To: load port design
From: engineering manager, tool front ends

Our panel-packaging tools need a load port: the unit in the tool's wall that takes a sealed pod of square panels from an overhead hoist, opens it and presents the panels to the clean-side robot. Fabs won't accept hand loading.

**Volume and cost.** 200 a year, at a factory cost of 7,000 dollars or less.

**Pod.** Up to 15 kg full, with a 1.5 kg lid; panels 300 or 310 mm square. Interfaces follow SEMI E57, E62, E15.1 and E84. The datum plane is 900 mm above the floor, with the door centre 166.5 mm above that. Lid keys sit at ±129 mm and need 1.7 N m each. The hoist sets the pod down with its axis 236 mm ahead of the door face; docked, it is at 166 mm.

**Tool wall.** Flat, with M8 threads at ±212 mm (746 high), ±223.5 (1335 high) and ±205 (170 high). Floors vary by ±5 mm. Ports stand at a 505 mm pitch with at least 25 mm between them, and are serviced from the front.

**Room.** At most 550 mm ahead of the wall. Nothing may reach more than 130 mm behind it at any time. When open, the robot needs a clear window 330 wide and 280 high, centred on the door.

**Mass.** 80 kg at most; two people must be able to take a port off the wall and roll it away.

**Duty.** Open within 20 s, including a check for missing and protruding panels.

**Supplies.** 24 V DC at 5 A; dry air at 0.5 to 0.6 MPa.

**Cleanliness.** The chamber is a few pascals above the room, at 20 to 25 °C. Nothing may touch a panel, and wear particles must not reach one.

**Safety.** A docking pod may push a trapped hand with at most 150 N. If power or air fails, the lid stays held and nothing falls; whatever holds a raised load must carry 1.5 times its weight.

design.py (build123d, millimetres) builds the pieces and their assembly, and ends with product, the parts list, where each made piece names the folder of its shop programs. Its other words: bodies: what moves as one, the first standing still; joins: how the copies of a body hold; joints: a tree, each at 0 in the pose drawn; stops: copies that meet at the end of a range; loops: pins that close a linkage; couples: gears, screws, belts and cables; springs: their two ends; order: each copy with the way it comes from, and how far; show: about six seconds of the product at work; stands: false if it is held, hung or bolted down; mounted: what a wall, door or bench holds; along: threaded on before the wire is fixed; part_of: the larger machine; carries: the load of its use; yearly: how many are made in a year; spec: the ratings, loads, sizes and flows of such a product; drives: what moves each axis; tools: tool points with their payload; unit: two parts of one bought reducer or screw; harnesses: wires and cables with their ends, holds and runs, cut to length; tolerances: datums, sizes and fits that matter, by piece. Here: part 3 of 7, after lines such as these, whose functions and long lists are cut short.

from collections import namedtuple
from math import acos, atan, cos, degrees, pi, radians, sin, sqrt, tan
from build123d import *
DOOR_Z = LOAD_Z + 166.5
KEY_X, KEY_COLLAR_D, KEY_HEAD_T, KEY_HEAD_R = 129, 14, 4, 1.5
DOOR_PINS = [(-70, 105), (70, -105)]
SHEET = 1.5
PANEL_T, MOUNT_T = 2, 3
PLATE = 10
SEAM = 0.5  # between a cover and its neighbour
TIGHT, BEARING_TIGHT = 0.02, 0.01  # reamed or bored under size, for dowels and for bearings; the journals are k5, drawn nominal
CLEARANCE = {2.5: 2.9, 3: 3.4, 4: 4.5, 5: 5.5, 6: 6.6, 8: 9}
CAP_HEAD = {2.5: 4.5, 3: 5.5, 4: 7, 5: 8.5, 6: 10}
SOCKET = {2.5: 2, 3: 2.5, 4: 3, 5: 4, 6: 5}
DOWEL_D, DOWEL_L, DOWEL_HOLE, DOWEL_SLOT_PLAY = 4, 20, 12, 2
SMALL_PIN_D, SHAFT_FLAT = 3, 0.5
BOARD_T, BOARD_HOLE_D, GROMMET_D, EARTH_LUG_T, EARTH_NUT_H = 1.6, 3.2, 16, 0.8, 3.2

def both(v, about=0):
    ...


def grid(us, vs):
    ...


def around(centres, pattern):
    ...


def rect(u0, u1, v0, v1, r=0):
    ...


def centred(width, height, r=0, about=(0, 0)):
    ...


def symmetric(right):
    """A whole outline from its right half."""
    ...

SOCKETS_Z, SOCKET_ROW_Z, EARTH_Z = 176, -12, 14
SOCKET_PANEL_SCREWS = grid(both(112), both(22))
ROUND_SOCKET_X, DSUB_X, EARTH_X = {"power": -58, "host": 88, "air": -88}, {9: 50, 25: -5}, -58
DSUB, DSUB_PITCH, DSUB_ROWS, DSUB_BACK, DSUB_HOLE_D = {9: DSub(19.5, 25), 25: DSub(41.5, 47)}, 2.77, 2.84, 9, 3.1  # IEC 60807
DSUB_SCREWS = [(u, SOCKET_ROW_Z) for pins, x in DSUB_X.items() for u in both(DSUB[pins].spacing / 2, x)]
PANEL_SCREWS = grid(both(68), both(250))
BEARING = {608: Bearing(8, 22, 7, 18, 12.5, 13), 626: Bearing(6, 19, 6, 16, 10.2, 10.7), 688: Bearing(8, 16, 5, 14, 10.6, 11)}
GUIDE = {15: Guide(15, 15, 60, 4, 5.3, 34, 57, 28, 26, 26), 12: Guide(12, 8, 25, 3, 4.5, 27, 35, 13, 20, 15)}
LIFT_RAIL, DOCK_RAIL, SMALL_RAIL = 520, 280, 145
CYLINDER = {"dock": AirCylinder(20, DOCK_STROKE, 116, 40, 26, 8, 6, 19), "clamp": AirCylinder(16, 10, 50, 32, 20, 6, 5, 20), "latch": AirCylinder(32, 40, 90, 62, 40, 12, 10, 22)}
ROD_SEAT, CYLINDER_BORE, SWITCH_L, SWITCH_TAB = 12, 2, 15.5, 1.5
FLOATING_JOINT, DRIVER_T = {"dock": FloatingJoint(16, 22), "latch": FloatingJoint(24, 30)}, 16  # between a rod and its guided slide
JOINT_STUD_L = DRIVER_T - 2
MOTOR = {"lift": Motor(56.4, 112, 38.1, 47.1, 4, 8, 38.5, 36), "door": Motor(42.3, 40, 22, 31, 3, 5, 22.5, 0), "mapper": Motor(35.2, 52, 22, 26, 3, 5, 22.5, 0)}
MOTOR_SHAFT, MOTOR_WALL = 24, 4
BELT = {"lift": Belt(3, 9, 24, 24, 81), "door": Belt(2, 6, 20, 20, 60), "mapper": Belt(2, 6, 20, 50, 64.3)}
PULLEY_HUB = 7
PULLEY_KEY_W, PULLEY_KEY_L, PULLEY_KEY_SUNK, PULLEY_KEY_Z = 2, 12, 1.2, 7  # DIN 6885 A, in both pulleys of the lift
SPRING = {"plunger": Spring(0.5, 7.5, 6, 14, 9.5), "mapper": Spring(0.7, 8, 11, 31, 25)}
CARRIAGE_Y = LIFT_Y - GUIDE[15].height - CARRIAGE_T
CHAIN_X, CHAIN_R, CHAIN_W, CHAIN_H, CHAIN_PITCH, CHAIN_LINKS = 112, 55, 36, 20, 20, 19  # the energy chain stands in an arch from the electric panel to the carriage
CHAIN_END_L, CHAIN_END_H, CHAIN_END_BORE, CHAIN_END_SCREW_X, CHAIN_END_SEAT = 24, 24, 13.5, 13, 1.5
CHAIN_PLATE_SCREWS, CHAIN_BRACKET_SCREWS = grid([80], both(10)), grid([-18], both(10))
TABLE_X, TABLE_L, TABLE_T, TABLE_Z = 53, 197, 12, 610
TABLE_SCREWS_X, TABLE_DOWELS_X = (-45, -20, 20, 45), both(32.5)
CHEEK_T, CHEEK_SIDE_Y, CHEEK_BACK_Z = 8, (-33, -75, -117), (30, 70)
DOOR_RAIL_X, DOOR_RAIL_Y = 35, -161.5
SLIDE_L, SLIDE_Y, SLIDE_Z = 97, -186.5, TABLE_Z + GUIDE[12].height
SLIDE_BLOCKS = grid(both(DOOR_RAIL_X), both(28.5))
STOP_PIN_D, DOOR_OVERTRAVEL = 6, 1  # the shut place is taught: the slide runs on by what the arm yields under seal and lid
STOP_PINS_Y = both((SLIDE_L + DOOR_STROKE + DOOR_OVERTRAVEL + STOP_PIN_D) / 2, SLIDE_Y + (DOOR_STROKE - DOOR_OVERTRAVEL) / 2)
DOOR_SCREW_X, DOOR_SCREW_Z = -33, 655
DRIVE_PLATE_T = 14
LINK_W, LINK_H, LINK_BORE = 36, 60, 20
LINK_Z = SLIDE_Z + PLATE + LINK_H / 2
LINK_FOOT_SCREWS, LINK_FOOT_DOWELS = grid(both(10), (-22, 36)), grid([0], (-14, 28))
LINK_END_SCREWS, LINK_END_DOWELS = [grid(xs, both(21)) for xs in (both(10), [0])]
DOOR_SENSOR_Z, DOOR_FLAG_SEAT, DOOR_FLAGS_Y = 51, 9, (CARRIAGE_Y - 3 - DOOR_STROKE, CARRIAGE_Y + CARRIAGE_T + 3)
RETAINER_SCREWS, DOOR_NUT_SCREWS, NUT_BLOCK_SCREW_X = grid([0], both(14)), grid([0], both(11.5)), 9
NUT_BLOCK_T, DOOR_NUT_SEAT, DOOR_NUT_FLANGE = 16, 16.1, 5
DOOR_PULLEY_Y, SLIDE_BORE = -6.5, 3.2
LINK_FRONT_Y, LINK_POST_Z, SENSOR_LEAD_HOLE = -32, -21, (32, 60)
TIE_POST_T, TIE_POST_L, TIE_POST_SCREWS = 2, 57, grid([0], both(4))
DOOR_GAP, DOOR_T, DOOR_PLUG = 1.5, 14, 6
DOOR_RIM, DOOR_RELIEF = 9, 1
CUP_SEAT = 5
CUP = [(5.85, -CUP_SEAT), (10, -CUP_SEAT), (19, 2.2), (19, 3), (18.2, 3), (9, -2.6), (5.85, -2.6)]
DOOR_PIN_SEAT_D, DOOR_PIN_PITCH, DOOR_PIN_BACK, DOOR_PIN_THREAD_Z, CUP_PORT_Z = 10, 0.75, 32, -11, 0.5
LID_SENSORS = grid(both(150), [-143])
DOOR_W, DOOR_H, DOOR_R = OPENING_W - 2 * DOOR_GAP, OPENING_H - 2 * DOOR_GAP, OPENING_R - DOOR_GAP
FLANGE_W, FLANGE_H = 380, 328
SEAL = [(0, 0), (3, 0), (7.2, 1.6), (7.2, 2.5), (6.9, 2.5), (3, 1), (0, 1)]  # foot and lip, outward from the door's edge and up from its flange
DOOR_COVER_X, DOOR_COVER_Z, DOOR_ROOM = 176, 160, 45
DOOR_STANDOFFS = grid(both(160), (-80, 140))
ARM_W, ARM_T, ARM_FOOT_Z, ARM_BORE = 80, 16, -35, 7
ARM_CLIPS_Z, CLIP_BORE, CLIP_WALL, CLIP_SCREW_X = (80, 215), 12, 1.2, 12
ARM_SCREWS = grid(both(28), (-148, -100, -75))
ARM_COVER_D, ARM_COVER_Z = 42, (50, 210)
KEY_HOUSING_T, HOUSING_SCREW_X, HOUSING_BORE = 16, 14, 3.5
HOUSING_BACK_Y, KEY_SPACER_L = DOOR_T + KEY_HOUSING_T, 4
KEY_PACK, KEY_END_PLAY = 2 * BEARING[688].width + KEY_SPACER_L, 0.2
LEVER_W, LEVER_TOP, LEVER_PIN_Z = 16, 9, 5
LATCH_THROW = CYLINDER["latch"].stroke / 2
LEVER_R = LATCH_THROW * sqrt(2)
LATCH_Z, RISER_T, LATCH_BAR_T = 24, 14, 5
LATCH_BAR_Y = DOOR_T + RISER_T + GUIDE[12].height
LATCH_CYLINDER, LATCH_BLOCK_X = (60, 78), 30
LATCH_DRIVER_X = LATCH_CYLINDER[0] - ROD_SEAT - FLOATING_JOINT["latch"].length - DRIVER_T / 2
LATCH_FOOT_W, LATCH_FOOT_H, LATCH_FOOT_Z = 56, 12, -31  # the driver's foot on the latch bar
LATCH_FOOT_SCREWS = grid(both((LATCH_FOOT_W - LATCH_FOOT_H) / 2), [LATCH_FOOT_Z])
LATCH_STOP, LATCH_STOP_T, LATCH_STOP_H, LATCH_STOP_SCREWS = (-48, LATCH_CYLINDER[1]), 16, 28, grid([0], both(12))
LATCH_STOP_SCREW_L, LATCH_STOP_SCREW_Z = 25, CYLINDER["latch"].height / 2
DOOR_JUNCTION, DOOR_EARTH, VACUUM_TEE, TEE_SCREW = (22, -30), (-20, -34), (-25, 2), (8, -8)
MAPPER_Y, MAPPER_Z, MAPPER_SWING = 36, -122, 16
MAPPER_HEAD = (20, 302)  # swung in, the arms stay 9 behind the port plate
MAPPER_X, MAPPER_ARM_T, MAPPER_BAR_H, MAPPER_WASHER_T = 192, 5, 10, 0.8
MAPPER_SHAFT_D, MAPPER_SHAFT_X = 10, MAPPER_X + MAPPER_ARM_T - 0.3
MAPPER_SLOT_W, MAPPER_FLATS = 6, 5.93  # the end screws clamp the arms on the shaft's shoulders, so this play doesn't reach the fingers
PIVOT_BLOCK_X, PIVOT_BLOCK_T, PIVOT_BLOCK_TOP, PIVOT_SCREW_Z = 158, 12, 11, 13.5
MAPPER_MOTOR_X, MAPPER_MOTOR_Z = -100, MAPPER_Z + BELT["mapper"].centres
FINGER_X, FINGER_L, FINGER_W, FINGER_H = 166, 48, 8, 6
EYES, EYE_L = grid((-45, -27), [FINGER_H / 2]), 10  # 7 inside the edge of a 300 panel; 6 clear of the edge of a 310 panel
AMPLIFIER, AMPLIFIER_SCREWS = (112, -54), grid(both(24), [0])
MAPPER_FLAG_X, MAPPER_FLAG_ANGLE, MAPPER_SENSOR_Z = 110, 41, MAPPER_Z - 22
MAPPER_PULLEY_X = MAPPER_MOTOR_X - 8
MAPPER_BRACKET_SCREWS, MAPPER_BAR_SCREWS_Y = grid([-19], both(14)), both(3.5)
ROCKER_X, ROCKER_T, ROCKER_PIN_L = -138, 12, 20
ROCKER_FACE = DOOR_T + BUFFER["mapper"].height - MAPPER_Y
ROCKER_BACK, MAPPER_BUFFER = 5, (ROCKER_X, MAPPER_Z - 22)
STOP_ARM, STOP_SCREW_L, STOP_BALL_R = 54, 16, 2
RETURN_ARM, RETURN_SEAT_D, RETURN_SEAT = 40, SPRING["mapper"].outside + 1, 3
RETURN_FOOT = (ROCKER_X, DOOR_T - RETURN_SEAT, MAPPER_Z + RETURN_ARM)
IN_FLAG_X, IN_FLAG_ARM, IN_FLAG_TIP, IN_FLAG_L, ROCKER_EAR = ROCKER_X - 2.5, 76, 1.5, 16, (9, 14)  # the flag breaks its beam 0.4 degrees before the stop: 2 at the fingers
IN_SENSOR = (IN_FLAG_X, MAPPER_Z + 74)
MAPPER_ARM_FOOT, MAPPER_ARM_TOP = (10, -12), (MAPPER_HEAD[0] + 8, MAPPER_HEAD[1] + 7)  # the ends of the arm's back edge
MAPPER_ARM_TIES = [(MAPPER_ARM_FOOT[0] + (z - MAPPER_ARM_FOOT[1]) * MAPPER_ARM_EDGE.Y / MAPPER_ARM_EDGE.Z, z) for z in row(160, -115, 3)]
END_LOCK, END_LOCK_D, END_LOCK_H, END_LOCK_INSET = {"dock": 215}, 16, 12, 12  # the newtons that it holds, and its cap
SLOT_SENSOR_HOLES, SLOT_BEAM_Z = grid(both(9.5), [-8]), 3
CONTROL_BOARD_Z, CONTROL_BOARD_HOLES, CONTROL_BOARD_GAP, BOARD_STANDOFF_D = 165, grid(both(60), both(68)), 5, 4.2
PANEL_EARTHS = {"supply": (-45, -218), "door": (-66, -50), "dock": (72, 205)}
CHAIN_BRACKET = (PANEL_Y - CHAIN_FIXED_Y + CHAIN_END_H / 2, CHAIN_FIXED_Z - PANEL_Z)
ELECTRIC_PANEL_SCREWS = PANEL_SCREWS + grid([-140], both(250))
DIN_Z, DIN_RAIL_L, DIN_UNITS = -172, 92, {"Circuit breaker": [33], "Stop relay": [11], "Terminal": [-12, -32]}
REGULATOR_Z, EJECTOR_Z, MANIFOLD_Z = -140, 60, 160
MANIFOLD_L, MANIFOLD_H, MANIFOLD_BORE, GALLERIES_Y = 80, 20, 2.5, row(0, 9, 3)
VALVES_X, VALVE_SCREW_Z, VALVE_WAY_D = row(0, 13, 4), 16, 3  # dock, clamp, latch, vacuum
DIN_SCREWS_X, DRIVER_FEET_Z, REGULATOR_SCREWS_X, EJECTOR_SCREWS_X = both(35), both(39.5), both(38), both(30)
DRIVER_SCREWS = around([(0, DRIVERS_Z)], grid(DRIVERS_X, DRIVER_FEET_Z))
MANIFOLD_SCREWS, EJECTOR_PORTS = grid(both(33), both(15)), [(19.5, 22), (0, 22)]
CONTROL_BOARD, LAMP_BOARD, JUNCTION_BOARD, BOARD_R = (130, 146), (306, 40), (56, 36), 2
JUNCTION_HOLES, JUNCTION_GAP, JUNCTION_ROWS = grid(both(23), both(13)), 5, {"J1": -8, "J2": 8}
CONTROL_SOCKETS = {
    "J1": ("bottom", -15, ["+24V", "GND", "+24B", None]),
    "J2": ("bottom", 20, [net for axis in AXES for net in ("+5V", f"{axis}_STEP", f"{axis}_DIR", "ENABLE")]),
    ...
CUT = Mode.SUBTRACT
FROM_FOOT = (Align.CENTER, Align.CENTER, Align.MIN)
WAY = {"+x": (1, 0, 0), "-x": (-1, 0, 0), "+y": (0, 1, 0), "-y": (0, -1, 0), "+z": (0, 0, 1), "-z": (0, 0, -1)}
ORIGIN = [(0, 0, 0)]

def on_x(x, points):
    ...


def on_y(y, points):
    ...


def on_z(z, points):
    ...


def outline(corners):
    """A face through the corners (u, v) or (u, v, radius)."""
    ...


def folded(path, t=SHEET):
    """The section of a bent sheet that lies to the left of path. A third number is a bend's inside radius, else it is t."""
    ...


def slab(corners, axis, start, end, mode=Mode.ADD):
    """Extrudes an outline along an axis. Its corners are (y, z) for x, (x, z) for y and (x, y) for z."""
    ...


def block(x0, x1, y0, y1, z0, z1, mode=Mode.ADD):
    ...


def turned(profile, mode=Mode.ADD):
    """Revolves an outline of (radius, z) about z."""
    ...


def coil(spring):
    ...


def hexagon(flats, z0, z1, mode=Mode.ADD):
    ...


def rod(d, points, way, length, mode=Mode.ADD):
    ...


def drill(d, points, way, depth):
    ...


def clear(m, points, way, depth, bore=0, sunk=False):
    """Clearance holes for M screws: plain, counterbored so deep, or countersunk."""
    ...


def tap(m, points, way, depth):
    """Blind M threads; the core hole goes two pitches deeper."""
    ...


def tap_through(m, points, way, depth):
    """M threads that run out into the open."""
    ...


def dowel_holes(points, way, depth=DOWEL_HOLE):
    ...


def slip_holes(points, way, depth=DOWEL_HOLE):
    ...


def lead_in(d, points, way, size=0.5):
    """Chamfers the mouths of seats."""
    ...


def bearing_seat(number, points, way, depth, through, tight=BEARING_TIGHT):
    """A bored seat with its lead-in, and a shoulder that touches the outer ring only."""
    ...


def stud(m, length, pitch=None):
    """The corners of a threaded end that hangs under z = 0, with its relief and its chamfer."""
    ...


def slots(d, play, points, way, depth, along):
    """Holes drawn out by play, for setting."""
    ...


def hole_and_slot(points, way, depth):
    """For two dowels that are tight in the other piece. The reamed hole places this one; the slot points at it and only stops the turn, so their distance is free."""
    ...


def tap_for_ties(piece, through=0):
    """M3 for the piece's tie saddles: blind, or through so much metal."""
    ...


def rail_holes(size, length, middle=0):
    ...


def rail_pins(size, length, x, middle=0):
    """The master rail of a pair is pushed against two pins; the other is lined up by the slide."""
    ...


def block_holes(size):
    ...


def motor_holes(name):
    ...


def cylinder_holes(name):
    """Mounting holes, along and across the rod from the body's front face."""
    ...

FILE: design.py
def make_lift_table():
    rail_y, middle = DOOR_RAIL_Y - CARRIAGE_Y, [-TABLE_T / 2]
    with BuildPart() as p:
        block(*both(TABLE_X), -TABLE_L, 0, -TABLE_T, 0)
        tap(3, on_z(0, grid(both(DOOR_RAIL_X), rail_holes(12, SMALL_RAIL, rail_y))), "-z", depth=8)
        dowel_holes(on_z(0, rail_pins(12, SMALL_RAIL, DOOR_RAIL_X, rail_y)), "-z", TABLE_T)
        drill(STOP_PIN_D - TIGHT, [(0, y - CARRIAGE_Y, 0) for y in STOP_PINS_Y], "-z", TABLE_T)
        # Carriage, drive plate and cheeks
        tap(5, on_y(0, grid(TABLE_SCREWS_X, middle)), "-y", depth=10)
        dowel_holes(on_y(0, grid(TABLE_DOWELS_X, middle)), "-y")
        tap(5, on_y(-TABLE_L, grid(TABLE_SCREWS_X, middle)), "+y", depth=13)
        for x, way in zip(both(TABLE_X), ("+x", "-x")):
            tap(4, on_x(x, grid(CHEEK_SIDE_Y, middle)), way, depth=10)
    return p.part


def make_table_cheek():
    length, height, top_l = 130, 82, 20
    with BuildPart() as p:
        slab([(0, -TABLE_T / 2), (0, height), (-top_l, height), (-length, TABLE_T / 2), (-length, -TABLE_T / 2)], "x", *both(CHEEK_T / 2))
        clear(4, on_x(-CHEEK_T / 2, grid(CHEEK_SIDE_Y, [0])), "+x", CHEEK_T)
        tap(4, on_y(0, grid([0], CHEEK_BACK_Z)), "-y", depth=10)
        tap_for_ties("Table cheek", CHEEK_T)
    return p.part


def make_door_drive_plate():
    """Carries the door screw's fixed bearings and the motor. The slots tension the belt."""
    motor, foot, top, play = (BELT["door"].centres, 0), TABLE_Z - TABLE_T - DOOR_SCREW_Z, 25, 2
    recess, recess_r = 26, 5
    with BuildPart() as p:
        block(*both(TABLE_X, -DOOR_SCREW_X), 0, DRIVE_PLATE_T, foot, top)
        slab(rect(motor[0] - recess, motor[0] + 2 * recess, -recess, 2 * recess, recess_r), "y", MOTOR_WALL, DRIVE_PLATE_T, CUT)
        bearing_seat(626, ORIGIN, "+y", 2 * BEARING[626].width, DRIVE_PLATE_T)
        tap(3, on_y(0, RETAINER_SCREWS), "+y", depth=8)
        slots(MOTOR["door"].pilot_slot, play, on_y(0, [motor]), "+y", MOTOR_WALL, "+x")
        slots(CLEARANCE[3], play, on_y(0, around([motor], motor_holes("door"))), "+y", MOTOR_WALL, "+x")
        clear(5, on_y(0, [(x - DOOR_SCREW_X, foot + TABLE_T / 2) for x in TABLE_SCREWS_X]), "+y", DRIVE_PLATE_T)
    return p.part


def make_bearing_retainer():
    width, length, corner_r = 26, 38, 5
    with BuildPart() as p:
        slab(centred(width, length, corner_r), "z", 0, PANEL_T)
        drill(BEARING[626].shoulder, ORIGIN, "+z", PANEL_T)
        clear(3, on_z(0, RETAINER_SCREWS), "+z", PANEL_T)
    return p.part


def make_door_slide():
    width = 102
    with BuildPart() as p:
        Box(width, SLIDE_L, PLATE, align=FROM_FOOT)
        clear(3, on_z(PLATE, around(SLIDE_BLOCKS, block_holes(12))), "-z", PLATE, bore=SLIDE_BORE)
        clear(5, on_z(0, LINK_FOOT_SCREWS), "+z", PLATE)
        hole_and_slot(on_z(0, LINK_FOOT_DOWELS), "+z", PLATE)
        clear(4, on_z(0, grid(both(NUT_BLOCK_SCREW_X, DOOR_SCREW_X), [0])), "+z", PLATE, sunk=True)
    return p.part


def make_door_nut_block():
    width, foot, top, face = 28, SLIDE_Z + PLATE - DOOR_SCREW_Z, 17, -NUT_BLOCK_T / 2
    with BuildPart() as p:
        block(*both(width / 2), face, -face, foot, top)
        drill(DOOR_NUT_SEAT, [(0, face, 0)], "+y", NUT_BLOCK_T)
        lead_in(DOOR_NUT_SEAT, [(0, face, 0)], "+y")
        tap(3, on_y(face, DOOR_NUT_SCREWS), "+y", depth=9)
        tap(4, on_z(foot, grid(both(NUT_BLOCK_SCREW_X), [0])), "+z", depth=8)
    return p.part


def make_door_link():
    """Reaches through the slot in the port plate. The door's cables and hoses come in by its trough and run in its bore."""
    end = DOOR_T - SLIDE_Y
    trough_w, trough_y, trough_r, bore_y = 24, 46, 8.5, 40
    with BuildPart() as p:
        block(*both(LINK_W / 2), LINK_FRONT_Y, end, *both(LINK_H / 2))
        drill(LINK_BORE, [(0, end, 0)], "-y", end - bore_y)
        slab(rect(*both(trough_w / 2), LINK_FRONT_Y - 2 * trough_r, trough_y, trough_r), "z", -trough_w / 2, LINK_H / 2, CUT)
        tap(3, on_y(LINK_FRONT_Y, around([(0, LINK_POST_Z)], TIE_POST_SCREWS)), "+y", depth=7)
        # Slide, arm and the two flags
        tap(5, on_z(-LINK_H / 2, LINK_FOOT_SCREWS), "+z", depth=12)
        dowel_holes(on_z(-LINK_H / 2, LINK_FOOT_DOWELS), "+z")
        tap(6, on_y(end, LINK_END_SCREWS), "-y", depth=13)
        dowel_holes(on_y(end, LINK_END_DOWELS), "-y")
        drill(SMALL_PIN_D - TIGHT, [(0, y - SLIDE_Y, LINK_H / 2) for y in DOOR_FLAGS_Y], "-z", DOOR_FLAG_SEAT)
    return p.part


def make_door_arm():
    """A channel up to the door, stiff enough to press the lid home evenly. It slips onto the link's dowels, so the door comes off by four screws."""
    rise, below_keys = DOOR_Z - LINK_Z, 62
    rib_w, rib_h, rib_top = 10, 20, 245
    with BuildPart() as p:
        block(*both(ARM_W / 2), 0, ARM_T, ARM_FOOT_Z, rise - below_keys)
        for x in both((ARM_W - rib_w) / 2):
            block(*both(rib_w / 2, x), ARM_T, ARM_T + rib_h, ARM_FOOT_Z, rib_top)
        drill(LINK_BORE, ORIGIN, "+y", ARM_T)
        lead_in(LINK_BORE, [(0, ARM_T, 0)], "-y")
        clear(6, on_y(ARM_T, LINK_END_SCREWS), "-y", ARM_T, bore=ARM_BORE)
        slip_holes(on_y(0, LINK_END_DOWELS), "+y", ARM_T)
        clear(5, on_y(ARM_T, around([(0, rise)], ARM_SCREWS)), "-y", ARM_T, bore=ARM_BORE)
        for x, way in zip(both(ARM_W / 2), ("+x", "-x")):
            tap(3, on_x(x, grid([ARM_T / 2], ARM_COVER_Z)), way, depth=8)
        tap(3, on_y(ARM_T, grid([CLIP_SCREW_X], ARM_CLIPS_Z)), "-y", depth=8)
        tap_for_ties("Door arm")
    return p.part


def make_arm_cover():
    x, rim, bend, top = ARM_W / 2 + SHEET, 2, 2 * SHEET, DOOR_Z - DOOR_COVER_Z - LINK_Z - 1
    with BuildPart() as p:
        slab(folded([(x, rim), (x, ARM_COVER_D), (-x, ARM_COVER_D), (-x, rim)]), "z", ARM_FOOT_Z, top)
        slab(folded([(rim, ARM_FOOT_Z - bend), (ARM_COVER_D, ARM_FOOT_Z - bend), (ARM_COVER_D, 0)]), "x", *both(x - bend))
        clear(3, on_x(-x, grid([ARM_T / 2], ARM_COVER_Z)), "+x", 2 * x)
    return p.part

# ================================================================ Door
def make_door_plate():
    x, z, r = DOOR_W / 2, DOOR_H / 2, DOOR_R
    keys, pad_x, pad_z = grid(both(KEY_X), [0]), 143, -135
    cup_island_d, cup_seat_d, key_island_d, key_hole_d = 52, 42, 23, 14.5
    flange_r, thread_l = 10, 8.5
    with BuildPart() as p:
        slab(rect(-x, x, -z, z, r), "y", 0, DOOR_PLUG)
        slab(centred(FLANGE_W, FLANGE_H, flange_r), "y", DOOR_PLUG, DOOR_T)
        # The face is relieved: the pod's lid lies on the rim, the sensors' pads and four islands
        slab(symmetric([(pad_x, DOOR_RIM - z, 5), (pad_x, pad_z, 7), (x - DOOR_RIM, pad_z, 6), (x - DOOR_RIM, z - DOOR_RIM, r - DOOR_RIM)]), "y", 0, DOOR_RELIEF, CUT)
        rod(cup_island_d, on_y(0, DOOR_PINS), "+y", DOOR_RELIEF)
        rod(key_island_d, on_y(0, keys), "+y", DOOR_RELIEF)
        drill(cup_seat_d, on_y(0, DOOR_PINS), "+y", CUP_SEAT)
        drill(DOOR_PIN_SEAT_D, on_y(0, DOOR_PINS), "+y", DOOR_T)
        drill(key_hole_d, on_y(0, keys), "+y", DOOR_T)
        tap_through(5, on_y(0, LID_SENSORS), "+y", DOOR_T)
        # On the back: arm, cover, latch, mapper and their wiring
        tap(5, on_y(DOOR_T, ARM_SCREWS), "-y", depth=8)
        tap(4, on_y(DOOR_T, DOOR_STANDOFFS + around(keys, grid(both(HOUSING_SCREW_X), [0])) + grid(both(PIVOT_BLOCK_X + PIVOT_BLOCK_T / 2), both(PIVOT_SCREW_Z, MAPPER_Z))
                    + [(LATCH_CYLINDER[0] - u, LATCH_CYLINDER[1] + v) for u, v in cylinder_holes("latch")] + around([LATCH_STOP], LATCH_STOP_SCREWS) + [DOOR_EARTH]), "-y", thread_l)
        tap(3, on_y(DOOR_T, grid(rail_holes(12, SMALL_RAIL), [LATCH_Z]) + around([(MAPPER_MOTOR_X, MAPPER_MOTOR_Z)], MAPPER_BRACKET_SCREWS)
                    + around([(MAPPER_FLAG_X, MAPPER_SENSOR_Z)], SLOT_SENSOR_HOLES) + around([IN_SENSOR], [(v, u) for u, v in SLOT_SENSOR_HOLES]) + around([AMPLIFIER], AMPLIFIER_SCREWS)
                    + around([DOOR_JUNCTION], JUNCTION_HOLES) + around([VACUUM_TEE], [TEE_SCREW]) + [MAPPER_BUFFER]), "-y", thread_l)
        drill(RETURN_SEAT_D, [RETURN_FOOT], "+y", RETURN_SEAT)
        tap_for_ties("Door plate")
    return p.part


def round_the_door(section):
    """A section swept along the door's edge."""
    x, y = DOOR_W / 2, DOOR_H / 2
    with BuildPart() as p:
        with BuildLine():
            FilletPolyline((x, 0), (x, y), (0, y), radius=DOOR_R)
        sweep(Plane.XZ * outline(around([(x, 0)], section)))
        mirror(about=Plane.YZ)
        mirror(about=Plane.XZ)
    return p.part


def make_door_seal():  # 50 Shore A: the port plate bends the lip back by 0.5, which takes under 10 N all round
    return round_the_door(SEAL)


def make_door_pin():
    """SEMI E62: 9 across, 11 proud. It clamps the cup and leads the vacuum into it.
    Its tail has flats for a spanner, and ends in a face 9 across for the gasket of an M5 elbow (ISO 16030)."""
    pin, tip, tip_r, collar, collar_z, neck = 4.5, 11, 3, 7.5, (-1.5, -3), 6
    shank, thread_l, passage_d, cross_hole_d = (DOOR_PIN_SEAT_D - TIGHT) / 2, 9.5, 3, 2
    flats, flats_z, port_l, foot = 7, (-27, -21), 5, [(0, 0, -DOOR_PIN_BACK)]
    *threaded, _ = around([(0, DOOR_PIN_THREAD_Z)], stud(DOOR_PIN_SEAT_D, thread_l, DOOR_PIN_PITCH))
    tail = threaded[-1][0]
    with BuildPart() as p:
        turned([(0, tip), (pin, tip, tip_r), (pin, collar_z[0]), (collar, collar_z[0]), (collar, collar_z[1]), (neck, collar_z[1]), (neck, -CUP_SEAT),
                (shank, -CUP_SEAT), (shank, DOOR_PIN_THREAD_Z), *threaded, (tail, -DOOR_PIN_BACK), (0, -DOOR_PIN_BACK)])
        for x in (-flats, flats / 2):
            block(x, x + flats / 2, *both(tail), *flats_z, CUT)
        drill(passage_d, foot, "+z", DOOR_PIN_BACK + cross_hole_d)
        tap(5, foot, "+z", port_l)
        drill(cross_hole_d, [(-neck, 0, CUP_PORT_Z)], "+x", 2 * neck)
    return p.part


def make_suction_cup():
    with BuildPart() as p:
        turned(CUP)
    return p.part


def make_latch_key():
    """SEMI E62: stem 5, head 13 x 4."""
    stem, neck, head_half_l, collar = 2.5, 7, 6.5, KEY_COLLAR_D / 2
    shoulder, shoulder_l, journal, end, edge = 5, 1, BEARING[688].bore / 2, -40, 0.5
    pin_z = -HOUSING_BACK_Y - LEVER_PIN_Z
    with BuildPart() as p:
        turned([(0, neck), (stem, neck), (stem, 0), (collar, 0), (collar, shoulder_l - DOOR_T), (shoulder, shoulder_l - DOOR_T), (shoulder, -DOOR_T),
                (journal, -DOOR_T), (journal, end + edge), (journal - edge, end), (0, end)])
        slab(symmetric([(head_half_l, neck), (head_half_l, neck + KEY_HEAD_T, KEY_HEAD_R)]), "x", *both(stem))
        drill(SMALL_PIN_D, [(-journal, journal, pin_z)], (1, -1, 0), 3 * journal)
    return p.part


def make_key_housing():
    """The key slides into one H7 seat with both bearings on it; the door plate shuts their outer rings in."""
    length, width, corner_r = 40, 24, 4
    with BuildPart() as p:
        slab(centred(length, width, corner_r), "z", 0, KEY_HOUSING_T)
        bearing_seat(688, ORIGIN, "+z", KEY_PACK + KEY_END_PLAY, KEY_HOUSING_T, tight=0)
        clear(4, on_z(KEY_HOUSING_T, grid(both(HOUSING_SCREW_X), [0])), "-z", KEY_HOUSING_T, bore=HOUSING_BORE)
    return p.part


def make_bearing_spacer():
    """Lies on the key between the inner rings: the rear bearing is pressed home against it."""
    bore, diameter = 8.1, 10
    with BuildPart() as p:
        turned(rect(bore / 2, diameter / 2, 0, KEY_SPACER_L))
    return p.part


def make_key_lever():
    """Its boss bears on the inner ring of the rear bearing."""
    half_w, gap, boss_d, ring_z = LEVER_W / 2, 1, 10.4, KEY_PACK - KEY_HOUSING_T
    with BuildPart() as p:
        slab(rect(-half_w, LEVER_R + half_w, *both(half_w), half_w), "z", gap, LEVER_TOP)
        rod(boss_d, [(0, 0, ring_z)], "+z", gap - ring_z)
        drill(BEARING[688].bore, [(0, 0, ring_z)], "+z", LEVER_TOP - ring_z)
        tap_through(3, [(LEVER_R, 0, 0)], "+z", LEVER_TOP)
        drill(SMALL_PIN_D - TIGHT, [(0, -half_w, LEVER_PIN_Z)], "+y", LEVER_W)
    return p.part


def make_latch_riser():
    width = 16
    with BuildPart() as p:
        Box(width, SMALL_RAIL, RISER_T, align=FROM_FOOT)
        clear(3, on_z(0, grid([0], rail_holes(12, SMALL_RAIL))), "+z", RISER_T)
    return p.part


LATCH_BAR_SCREWS = around(grid(both(LATCH_BLOCK_X), [0]), [(v, u) for u, v in block_holes(12)])


def make_latch_bar():
    """A double scotch yoke: one stroke turns both keys a quarter turn."""
    end, half_h, corner_r, yoke_w, yoke_play = KEY_X + 12, 16, 4, 10.1, 11
    tab, axis = LATCH_DRIVER_X - LATCH_THROW, LATCH_CYLINDER[1] - LATCH_Z
    tab_x, tab_top, tab_r, root_r = both(LATCH_FOOT_W / 2, tab), axis + LATCH_FOOT_Z + LATCH_FOOT_H / 2, 3, 5
    with BuildPart() as p:
        slab([(-end, -half_h, corner_r), (end, -half_h, corner_r), (end, half_h, corner_r), (tab_x[1], half_h, root_r), (tab_x[1], tab_top, tab_r),
              (tab_x[0], tab_top, tab_r), (tab_x[0], half_h, root_r), (-end, half_h, corner_r)], "y", 0, LATCH_BAR_T)
        slots(yoke_w, yoke_play, on_y(0, grid(both(KEY_X), [0])), "+y", LATCH_BAR_T, "+z")
        clear(3, on_y(0, LATCH_BAR_SCREWS), "+y", LATCH_BAR_T)
        clear(4, on_y(0, around([(tab, axis)], LATCH_FOOT_SCREWS)), "+y", LATCH_BAR_T)
    return p.part


def make_latch_driver():
    """Joins the cylinder's floating joint to the latch bar. Its wide foot keeps it square when a lid stalls the keys."""
    boss, face, root_r = 10, LATCH_BAR_Y - DOOR_T - CYLINDER["latch"].height / 2, 6
    under, shoulder = both(LATCH_FOOT_H / 2, LATCH_FOOT_Z)
    with BuildPart() as p:
        slab(symmetric([(LATCH_FOOT_W / 2, under), (LATCH_FOOT_W / 2, shoulder), (DRIVER_T / 2, shoulder, root_r), (DRIVER_T / 2, boss)]), "y", -boss, face)
        block(*both(DRIVER_T / 2), face, boss, *both(boss))
        tap_through(CYLINDER["latch"].thread, [(-DRIVER_T / 2, 0, 0)], "+x", DRIVER_T)
        tap(4, on_y(face, LATCH_FOOT_SCREWS), "-y", depth=9)
    return p.part


def make_latch_stop():
    """Its stop screw stands in line with the cylinder's rod, meets the floating joint's stud, and sets the unlatched keys."""
    width = 36
    with BuildPart() as p:
        Box(LATCH_STOP_T, width, LATCH_STOP_H, align=FROM_FOOT)
        tap_through(6, [(-LATCH_STOP_T / 2, 0, LATCH_STOP_SCREW_Z)], "+x", LATCH_STOP_T)
        clear(4, on_z(0, LATCH_STOP_SCREWS), "+z", LATCH_STOP_H)
    return p.part


def lead_notch(over=0, z=0):
    """The mapper's leads leave the door cover here."""
    r, depth = 8 + over, 16 + over
    return [(SEAM, z - r), (depth, z - r, r), (depth, z + r, r), (SEAM, z + r)]


def make_door_cover():
    x, z, back, bend = DOOR_COVER_X, DOOR_COVER_Z, DOOR_ROOM + SHEET, 2 * SHEET
    shaft_notch_r, arm_notch = 5, (ARM_W / 2 + 1, 38)
    with BuildPart() as p:
        slab(folded([(x, SEAM), (x, back), (-x, back), (-x, SEAM)]), "z", *both(z - bend))
        slab(folded([(SEAM, -z), (back, -z), (back, z), (SEAM, z)]), "x", *both(x - bend))
        slab(rect(-2 * shaft_notch_r, MAPPER_Y - DOOR_T + shaft_notch_r, *both(shaft_notch_r, MAPPER_Z), shaft_notch_r), "x", -x, x, CUT)
        slab(lead_notch(z=AMPLIFIER[1]), "x", x - SHEET, x, CUT)
        block(*both(arm_notch[0]), 0, arm_notch[1], -z, SHEET - z, CUT)
        clear(4, on_y(back, DOOR_STANDOFFS), "-y", SHEET)
    return p.part


# ================================================================ Mapper
MAPPER_FLAG_WAY = (0, -sin(radians(MAPPER_FLAG_ANGLE)), -cos(radians(MAPPER_FLAG_ANGLE)))


def mapper_shaft_blank():
    with BuildPart() as p:
        rod(BEARING[688].bore, [(-MAPPER_SHAFT_X, 0, 0)], "+x", 2 * MAPPER_SHAFT_X)
        rod(MAPPER_SHAFT_D, [(-PIVOT_BLOCK_X, 0, 0)], "+x", 2 * PIVOT_BLOCK_X)
    return p.part


def make_mapper_shaft():
    """Two flats at each end drive the arms, and one takes the pulley's set screw. The flag and the rocker's pin are pressed in."""
    end, r, blank = MAPPER_SHAFT_X, MAPPER_SHAFT_D / 2, mapper_shaft_blank()
    with BuildPart() as p:
        add(blank)
        for x, y in grid(((-end, -MAPPER_X), (MAPPER_X, end)), ((-r, -MAPPER_FLATS / 2), (MAPPER_FLATS / 2, r))):
            block(*x, *y, -r, r, CUT)
        block(MAPPER_PULLEY_X - PULLEY_HUB, MAPPER_PULLEY_X, r - SHAFT_FLAT, r, -r, r, CUT)
        drill(SMALL_PIN_D - TIGHT, [Vector(MAPPER_FLAG_X, 0, 0) - Vector(MAPPER_FLAG_WAY) * 2 * r], MAPPER_FLAG_WAY, 4 * r)
        drill(SMALL_PIN_D - TIGHT, [(ROCKER_X, -r, 0)], "+y", 2 * r)
        for x, way in zip(both(end), ("+x", "-x")):
            tap(3, [(x, 0, 0)], way, depth=8)
    return p.part


def make_mapper_rocker():
    """Parked, its tail lies on a buffer; swung in, its stop screw meets the door plate and sets how far the fingers reach, 4 for each turn.
    A set screw in its ear is the flag of the swung-in sensor, and is set after the stop screw.
    Its spring gives 0.12 N m when parked and 0.32 N m when swung in, against 0.16 N m of weight: without power the fingers leave the pod."""
    back, tail, top, corner_r, root_r = 9, -27, IN_FLAG_ARM + 5, 2, 10
    crank_back_z, crank_front_z, crank_r = (61.5, 67), (64, 68), 6
    seat_y = RETURN_FOOT[1] + SPRING["mapper"].fitted - MAPPER_Y - RETURN_SEAT
    knee = -ROCKER_FACE * tan(radians(MAPPER_SWING / 2))
    root = knee + (seat_y - ROCKER_FACE) / tan(radians(MAPPER_SWING))
    with BuildPart() as p:
        slab([(ROCKER_FACE, tail, corner_r), (0, tail, corner_r), (back, -back, corner_r), (back, back, corner_r), (ROCKER_BACK, RETURN_ARM, root_r),
              (ROCKER_BACK, crank_back_z[0], crank_r), (ROCKER_EAR[1], crank_back_z[1], corner_r), (ROCKER_EAR[1], top, corner_r), (ROCKER_EAR[0], top, corner_r),
              (ROCKER_EAR[0], crank_front_z[1], crank_r), (seat_y, crank_front_z[0], corner_r), (seat_y, root, root_r), (ROCKER_FACE, knee)], "x", *both(ROCKER_T / 2))
        drill(MAPPER_SHAFT_D, [(-ROCKER_T / 2, 0, 0)], "+x", ROCKER_T)
        lead_in(MAPPER_SHAFT_D, [(ROCKER_T / 2, 0, 0)], "-x")
        drill(SMALL_PIN_D, [(0, back, 0)], "-y", back - ROCKER_FACE)
        drill(RETURN_SEAT_D, [(0, seat_y, RETURN_ARM)], "+y", RETURN_SEAT)
        tap_through(4, [(0, seat_y, STOP_ARM)], "+y", ROCKER_BACK - seat_y)
        tap_through(3, [(IN_FLAG_X - ROCKER_X, ROCKER_EAR[0], IN_FLAG_ARM)], "+y", ROCKER_EAR[1] - ROCKER_EAR[0])
    return p.part


def make_mapper_spring():
    with BuildPart() as p:
        coil(SPRING["mapper"])
    return p.part


def make_pivot_block():
    width, foot = 38, DOOR_T - MAPPER_Y
    with BuildPart() as p:
        block(foot, PIVOT_BLOCK_TOP, *both(width / 2), 0, PIVOT_BLOCK_T)
        bearing_seat(688, ORIGIN, "+z", BEARING[688].width, PIVOT_BLOCK_T)
        clear(4, on_x(foot, grid(both(PIVOT_SCREW_Z), [PIVOT_BLOCK_T / 2])), "+x", PIVOT_BLOCK_TOP - foot)
    return p.part


def make_mapper_motor_bracket():
    """The slots tension the belt."""
    width, foot, top, foot_l, play = 40, DOOR_T - MAPPER_Y, 18, 25, 2
    with BuildPart() as p:
        slab([(0, foot), (0, top), (-MOTOR_WALL, top), (-MOTOR_WALL, foot + MOTOR_WALL), (-foot_l, foot + MOTOR_WALL), (-foot_l, foot)], "z", *both(width / 2))
        slots(MOTOR["mapper"].pilot_slot, play, ORIGIN, "-x", MOTOR_WALL, "+z")
        slots(CLEARANCE[3], play, on_x(0, motor_holes("mapper")), "-x", MOTOR_WALL, "+z")
        clear(3, on_y(foot, MAPPER_BRACKET_SCREWS), "+y", MOTOR_WALL)
    return p.part


MAPPER_HEAD_AT = Pos(0, *MAPPER_HEAD) * Rot(-MAPPER_SWING, 0, 0)  # level when the frame is swung in


def make_mapper_arm():
    """It passes the door's flange at 2, so the eyes' leads run on its back edge, and their ties lie sunk in its face."""
    (foot, foot_z), (back, top), foot_r, head_r = MAPPER_ARM_FOOT, MAPPER_ARM_TOP, 8, 4
    slot_play = 5.5
    tie_hole_d, tie_inset, tie_groove_w, tie_groove_d = 3.2, 4.5, 7, 1.2
    with BuildPart() as p:
        slab([(-foot, foot_z, foot_r), (foot, foot_z, foot_r), (back, top, head_r), (2 * MAPPER_HEAD[0] - back, top, head_r)], "x", 0, MAPPER_ARM_T)
        slots(tie_groove_w, 2 * tie_inset, on_x(0, MAPPER_ARM_TIES), "+x", tie_groove_d, "+y")
        drill(tie_hole_d, on_x(0, around(MAPPER_ARM_TIES, [(-tie_inset, 0)])), "+x", MAPPER_ARM_T)
        slots(MAPPER_SLOT_W, slot_play, ORIGIN, "+x", MAPPER_ARM_T, "+z")
        clear(3, [(MAPPER_HEAD_AT * Pos(0, v, 0)).position for v in MAPPER_BAR_SCREWS_Y], "+x", MAPPER_ARM_T)
    return p.part


def make_mapper_bar():
    width = 14
    with BuildPart() as p:
        Box(2 * MAPPER_X, width, MAPPER_BAR_H)
        tap_through(3, on_z(-MAPPER_BAR_H / 2, grid(both(FINGER_X), MAPPER_BAR_SCREWS_Y)), "+z", MAPPER_BAR_H)
        for x, way in zip(both(MAPPER_X), ("+x", "-x")):
            tap(3, on_x(x, grid(MAPPER_BAR_SCREWS_Y, [0])), way, depth=8)
    return p.part


def make_mapper_finger():
    """Two of them straddle the panels' front corners: the outer beam maps, the inner one finds a panel that sticks out."""
    heel, corner_r, eye_seat_d = 7, 2, 3
    with BuildPart() as p:
        slab(rect(*both(FINGER_W / 2), -FINGER_L, heel, corner_r), "z", 0, FINGER_H)
        drill(eye_seat_d, on_x(-FINGER_W / 2, EYES), "+x", FINGER_W)
        clear(3, on_z(0, grid([0], MAPPER_BAR_SCREWS_Y)), "+z", FINGER_H)
    return p.part


# ================================================================ Controls
def mounting_panel(screws):
    (left, under), (right, top), margin, corner_r = min(screws), max(screws), 10, 4
    slab(rect(left - margin, right + margin, under - margin, top + margin, corner_r), "z", -MOUNT_T, 0)
    clear(4, on_z(0, screws), "-z", MOUNT_T)


def make_electric_panel():
    with BuildPart() as p:
        mounting_panel(ELECTRIC_PANEL_SCREWS)
        drill(BOARD_STANDOFF_D, on_z(0, around([(0, CONTROL_BOARD_Z)], CONTROL_BOARD_HOLES)), "-z", MOUNT_T)
        clear(4, on_z(0, grid(DIN_SCREWS_X, [DIN_Z])), "-z", MOUNT_T)
        tap_through(3, on_z(0, DRIVER_SCREWS), "-z", MOUNT_T)
        tap_through(4, on_z(0, [*PANEL_EARTHS.values(), *around([CHAIN_BRACKET], CHAIN_BRACKET_SCREWS)]), "-z", MOUNT_T)
        tap_for_ties("Electric panel", MOUNT_T)
    return p.part


def make_air_panel():
    with BuildPart() as p:
        mounting_panel(PANEL_SCREWS)
        clear(4, on_z(0, grid(REGULATOR_SCREWS_X, [REGULATOR_Z])), "-z", MOUNT_T)
        clear(4, on_z(0, around([(0, MANIFOLD_Z)], MANIFOLD_SCREWS)), "-z", MOUNT_T)
        tap_through(3, on_z(0, grid(EJECTOR_SCREWS_X, [EJECTOR_Z])), "-z", MOUNT_T)
        tap_for_ties("Air panel", MOUNT_T)
    return p.part


def board_edge(edge, along, inset):
    x, y = CONTROL_BOARD[0] / 2 - inset, CONTROL_BOARD[1] / 2 - inset
    return {"top": (along, y), "left": (-x, along), "bottom": (along, -y)}[edge]


def make_control_board():
    with BuildPart() as p:
        slab(centred(*CONTROL_BOARD, BOARD_R), "z", 0, BOARD_T)
        drill(BOARD_HOLE_D, on_z(0, CONTROL_BOARD_HOLES), "+z", BOARD_T)
        for edge, along, nets in CONTROL_SOCKETS.values():  # for the pegs of the Micro-Fit and RJ45 sockets
            d, inset, half = (3, 4.6, 0.75 * len(nets) - 3.65) if nets else (3.25, 10.9, 5.7)
            drill(d, on_z(0, [board_edge(edge, u, inset) for u in (both(half, along) if half > 2 else [along])]), "+z", BOARD_T)
    return p.part


def make_junction_board():
    """Gathers the sensors of the dock, or of the door, into one moving cable."""
    with BuildPart() as p:
        slab(centred(*JUNCTION_BOARD, BOARD_R), "z", 0, BOARD_T)
        drill(BOARD_HOLE_D, on_z(0, JUNCTION_HOLES), "+z", BOARD_T)
    return p.part


def make_tie_post():
    """A moving bundle is tied to its waist."""
    half_w, foot, corner_r, waist, notch = 7, -8.5, 2, 4, 3
    with BuildPart() as p:
        slab(symmetric([(half_w, foot, corner_r), (half_w, TIE_POST_L - 2 * notch), (waist, TIE_POST_L - notch), (waist, TIE_POST_L + notch),
                        (half_w, TIE_POST_L + 2 * notch), (half_w, TIE_POST_L + 3 * notch, corner_r)]), "z", 0, TIE_POST_T)
        clear(3, on_z(0, TIE_POST_SCREWS), "+z", TIE_POST_T)
    return p.part


def make_manifold():
    """A supply gallery between two exhaust galleries, each drilled from both ends and up to four valves."""
    width, gallery_d, port_l, galleries = 42, 4.2, 5, grid(GALLERIES_Y, [MANIFOLD_H / 2])
    with BuildPart() as p:
        Box(MANIFOLD_L, width, MANIFOLD_H, align=FROM_FOOT)
        drill(gallery_d, on_x(-MANIFOLD_L / 2, galleries), "+x", MANIFOLD_L)
        for x, way in zip(both(MANIFOLD_L / 2), ("+x", "-x")):
            tap_through(5, on_x(x, galleries), way, port_l)
        drill(VALVE_WAY_D, on_z(MANIFOLD_H, grid(VALVES_X, GALLERIES_Y)), "-z", MANIFOLD_H / 2)
        tap(2.5, on_z(MANIFOLD_H, grid(VALVES_X, both(VALVE_SCREW_Z))), "-z", depth=7)
        clear(4, on_z(MANIFOLD_H, MANIFOLD_SCREWS), "-z", MANIFOLD_H, bore=MANIFOLD_BORE)
    return p.part


def make_socket_panel():
    width, height, corner_r, bulkhead_d, dsub_h, dsub_r = 240, 66, 4, 12.2, 11, 2
    with BuildPart() as p:
        slab(centred(width, height, corner_r), "y", -PANEL_T, 0)
        clear(4, on_y(0, SOCKET_PANEL_SCREWS), "-y", PANEL_T)
        drill(bulkhead_d, on_y(0, grid(ROUND_SOCKET_X.values(), [SOCKET_ROW_Z])), "-y", PANEL_T)
        tap_through(4, [(EARTH_X, 0, EARTH_Z)], "-y", PANEL_T)
        for pins, x in DSUB_X.items():
            slab(centred(DSUB[pins].cut_out, dsub_h, dsub_r, (x, SOCKET_ROW_Z)), "y", -PANEL_T, 0, CUT)
        drill(DSUB_HOLE_D, on_y(0, DSUB_SCREWS), "-y", PANEL_T)
    return p.part


# ================================================================ Standard parts
def make_cap_screw(m, length):
    with BuildPart() as p:
        turned([(0, -length), (m / 2, -length), (m / 2, 0), (CAP_HEAD[m] / 2, 0), (CAP_HEAD[m] / 2, m), (0, m)])
        hexagon(SOCKET[m], 0.45 * m, m, CUT)
    return p.part


def make_sunk_screw(m, length):
    with BuildPart() as p:
        turned([(0, -length), (m / 2, -length), (m / 2, -0.62 * m), (1.12 * m, 0), (0, 0)])
        hexagon(0.62 * m, -0.44 * m, 0, CUT)
    return p.part


def make_pan_screw(m, length):
    r, h = {3: (2.8, 2.4), 4: (4, 3.1)}[m]
    with BuildPart() as p:
        turned([(0, -length), (m / 2, -length), (m / 2, 0), (r, 0), (r, h, 0.7 * h), (0, h)])
        block(*both(m / 2), -0.4, 0.4, h / 2, h, CUT)
        block(-0.4, 0.4, *both(m / 2), h / 2, h, CUT)
    return p.part


def make_set_screw(m, length):
    with BuildPart() as p:
        rod(m, ORIGIN, "-z", length)
        hexagon(m / 2, -m / 2, 0, CUT)
    return p.part


def make_nut(m, flats, height):
    with BuildPart() as p:
        hexagon(flats, 0, height)
        drill(m, ORIGIN, "+z", height)
    return p.part


def make_ring(bore, outside, height):
    with BuildPart() as p:
        turned(rect(bore / 2, outside / 2, 0, height))
    return p.part


def make_inner_ring(number):
    return make_ring(BEARING[number].bore, BEARING[number].inner_ring, BEARING[number].width)


def make_outer_ring(number):
    return make_ring(BEARING[number].outer_ring, BEARING[number].outside, BEARING[number].width)


def make_dowel(d, length):
    with BuildPart() as p:
        rod(d, ORIGIN, "+z", length)
        chamfer(p.edges().filter_by(GeomType.CIRCLE), 0.3)
    return p.part


def make_pull_dowel():
    plain = make_dowel(DOWEL_D, DOWEL_L)
    with BuildPart() as p:
        add(plain)
        drill(2.5, [(0, 0, DOWEL_L)], "-z", 8)  # core of the puller's thread
    return p.part


def make_pulley_key():
    with BuildPart() as p:
        slab(centred(PULLEY_KEY_L, PULLEY_KEY_W, PULLEY_KEY_W / 2), "z", 0, PULLEY_KEY_W)
    return p.part


def make_stop_screw():
    with BuildPart() as p:
        turned([(0, 0), (STOP_BALL_R, 0, STOP_BALL_R), (STOP_BALL_R, STOP_SCREW_L), (0, STOP_SCREW_L)])
        hexagon(2, STOP_SCREW_L - 2, STOP_SCREW_L, CUT)
    return p.part


def make_e_clip():
    with BuildPart() as p:
        turned(rect(2, 4.5, 0, 0.7))
        block(0, 5, -1.6, 1.6, 0, 0.7, CUT)
    return p.part


def make_clinch_nut():
    with BuildPart() as p:
        turned([(2, -0.9), (2.7, -0.9), (2.7, 0), (3.95, 0), (3.95, 2), (2, 2)])
    return p.part


def make_standoff(m, length):
    with BuildPart() as p:
        hexagon(CAP_HEAD[m], 0, length)
        rod(m, ORIGIN, "-z", 6)
        drill(m, [(0, 0, length)], "-z", 8)
    return p.part


def make_lock_nut(m, nose, flats):
    with BuildPart() as p:
        rod(nose, ORIGIN, "+z", 2.5)
        hexagon(flats, 2.5, 6)
        drill(m, ORIGIN, "+z", 6)
    return p.part


# ================================================================ Bought units
def grease_nipple(at, way):
    for k, d in enumerate((5, 3, 4.5)):  # foot, neck and head
        rod(d, [Vector(at) + Vector(WAY[way]) * 2 * k], way, 2)


def rail_section(size, play=0):
    w, h = GUIDE[size].rail_w / 2 + play, GUIDE[size].rail_h
    return symmetric([(w, 0), (w, h - 4.5), (w - 1.2, h - 3.5), (w - 1.2, h - 2.5), (w, h - 1.5), (w, h + play)])


def make_rail(size, length):
    guide = GUIDE[size]
    with BuildPart() as p:
        slab(rail_section(size), "y", *both(length / 2))
        clear(guide.screw, on_z(guide.rail_h, grid([0], rail_holes(size, length))), "-z", guide.rail_h, bore=guide.bore)
    return p.part


def make_guide_block(size):
    """The large ones are greased by a nipple, the small ones through a hole in the end cap."""
    guide = GUIDE[size]
    m, width, length, height = guide.screw, guide.width, guide.length, guide.height
    with BuildPart() as p:
        block(*both(width / 2), *both(length / 2 - 6), 3, height)
        block(*both(width / 2 - 0.5), *both(length / 2), 3, height - 0.5)  # end caps with wipers
        slab(rail_section(size, 0.04), "y", *both(length / 2), CUT)
        drill(m, on_z(height, block_holes(size)), "-z", m + 1.5)
        if size == 15:
            grease_nipple((0, length / 2, height - 6), "+y")
        else:
            drill(2, [(0, length / 2, height - 2.5)], "-y", 3)
    return p.part


def make_cylinder_body(name):
    bore, stroke, length, width, height, rod_d, *_ = CYLINDER[name]
    with BuildPart() as p:
        slab(rect(*both(width / 2), 0, height, 1), "x", -length, 0)
        drill(bore, [(12 - length, 0, height / 2)], "+x", stroke + 8)
        drill(rod_d + 0.1, [(0, 0, height / 2)], "-x", length - 8)
        clear(4, on_z(height, cylinder_holes(name)), "-z", height, bore=CYLINDER_BORE)
        drill(5, on_y(width / 2, cylinder_ports(name)), "-y", 4.5)
        drill(2, on_y(width / 2, cylinder_ports(name)), "-y", width / 2)
        drill(2.5, on_y(-width / 2, switch_screws(name)), "+y", 4)
        if name in END_LOCK:  # its spring drops a bolt into the rod at the end of the stroke; only air on the return port lifts it
            rod(END_LOCK_D, [(-END_LOCK_INSET, 0, height)], "+z", END_LOCK_H)
            drill(2.5, [(-END_LOCK_INSET, 0, height + END_LOCK_H)], "-z", 5)  # for the screw that lifts the bolt by hand
    return p.part


def cylinder_ports(name):
    return grid((-18, 10 - CYLINDER[name].length), [CYLINDER[name].height / 2])


def switch_screws(name):
    _, stroke, length, _, height, *_ = CYLINDER[name]
    return [(22.5 - length, height / 2 - 6.5), (22.5 - length + stroke, height / 2 - 1)]

def make_cylinder_rod(name):
    bore, _, length, _, height, rod_d, m, reach = CYLINDER[name]
    piston = [(12 - length, 0, height / 2)]
    with BuildPart() as p:
        rod(bore - 0.1, piston, "+x", 8)
        rod(rod_d, piston, "+x", length - 8)
        rod(m, piston, "+x", length - 12 + reach)
    return p.part


def make_floating_joint(name):
    """A socket for the rod, a ball that floats in its case, and a stud."""
    (diameter, length), m = FLOATING_JOINT[name], CYLINDER[name].thread
    with BuildPart() as p:
        hexagon(1.7 * m, 0, m)
        rod(1.4 * m, ORIGIN, "+z", length)
        rod(diameter, [(0, 0, m + 3)], "+z", length - m - 3)
        rod(m, [(0, 0, length)], "+z", JOINT_STUD_L)
        drill(m, ORIGIN, "+z", m + 2)
    return p.part


def make_elbow(needles=0, hose=4):
    """M5 push-in elbow; with a needle it is a speed valve that meters out, and with two it meters in as well."""
    with BuildPart() as p:
        turned([(0, -3.5), (2.5, -3.5), (2.5, 0), (4.5, 0), (4.5, 13.5), (0, 13.5)])
        rod(hose + 4, [(0, 0, 8)], "+x", 17)
        for x in (0, 10)[:needles]:
            rod(5, [(x, 0, 8)], "+z", 14)
        drill(2, [(0, 0, -3.5)], "+z", 12.5)
        drill(2.5, [(0, 0, 8)], "+x", 17)
        drill(hose, [(6, 0, 8)], "+x", 11)
    return p.part


def make_tee():
    with BuildPart() as p:
        slab(symmetric([(4.5, -16, 1), (4.5, -12), (12, -12, 3), (12, -4.5), (16, -4.5, 1), (16, 4.5, 1)]), "z", 0, 9)
        drill(4, [(-16, 0, 4.5)], "+x", 32)
        drill(4, [(0, -16, 4.5)], "+y", 16)
        clear(3, on_z(0, symmetric([TEE_SCREW])), "+z", 9)
    return p.part


def make_port_plug():
    with BuildPart() as p:
        turned([(0, -3.5), (2.5, -3.5), (2.5, 0), (3.75, 0), (3.75, 2.5), (0, 2.5)])
        hexagon(2.5, 0.5, 2.5, CUT)
    return p.part


def make_cable_clip():
    """The bundle runs along x."""
    half_w, middle = 5, CLIP_BORE / 2 + CLIP_WALL
    with BuildPart() as p:
        rod(2 * middle, [(-half_w, 0, middle)], "+x", 2 * half_w)
        block(*both(half_w), 0, CLIP_SCREW_X + half_w, 0, 2 * CLIP_WALL)
        drill(CLIP_BORE, [(-half_w, 0, middle)], "+x", 2 * half_w)
        clear(3, [(0, CLIP_SCREW_X, 0)], "+z", 2 * CLIP_WALL)
    return p.part


def make_chain_end():
    """The bundle runs along y through its clamp."""
    with BuildPart() as p:
        slab(rect(*both(CHAIN_W / 2), 0, CHAIN_END_H, 1), "y", *both(CHAIN_END_L / 2))
        drill(CHAIN_END_BORE, [(0, -CHAIN_END_L / 2, CHAIN_END_H / 2)], "+y", CHAIN_END_L)
        clear(4, on_z(CHAIN_END_H, grid(both(CHAIN_END_SCREW_X), [0])), "-z", CHAIN_END_H, CHAIN_END_SEAT)
    return p.part
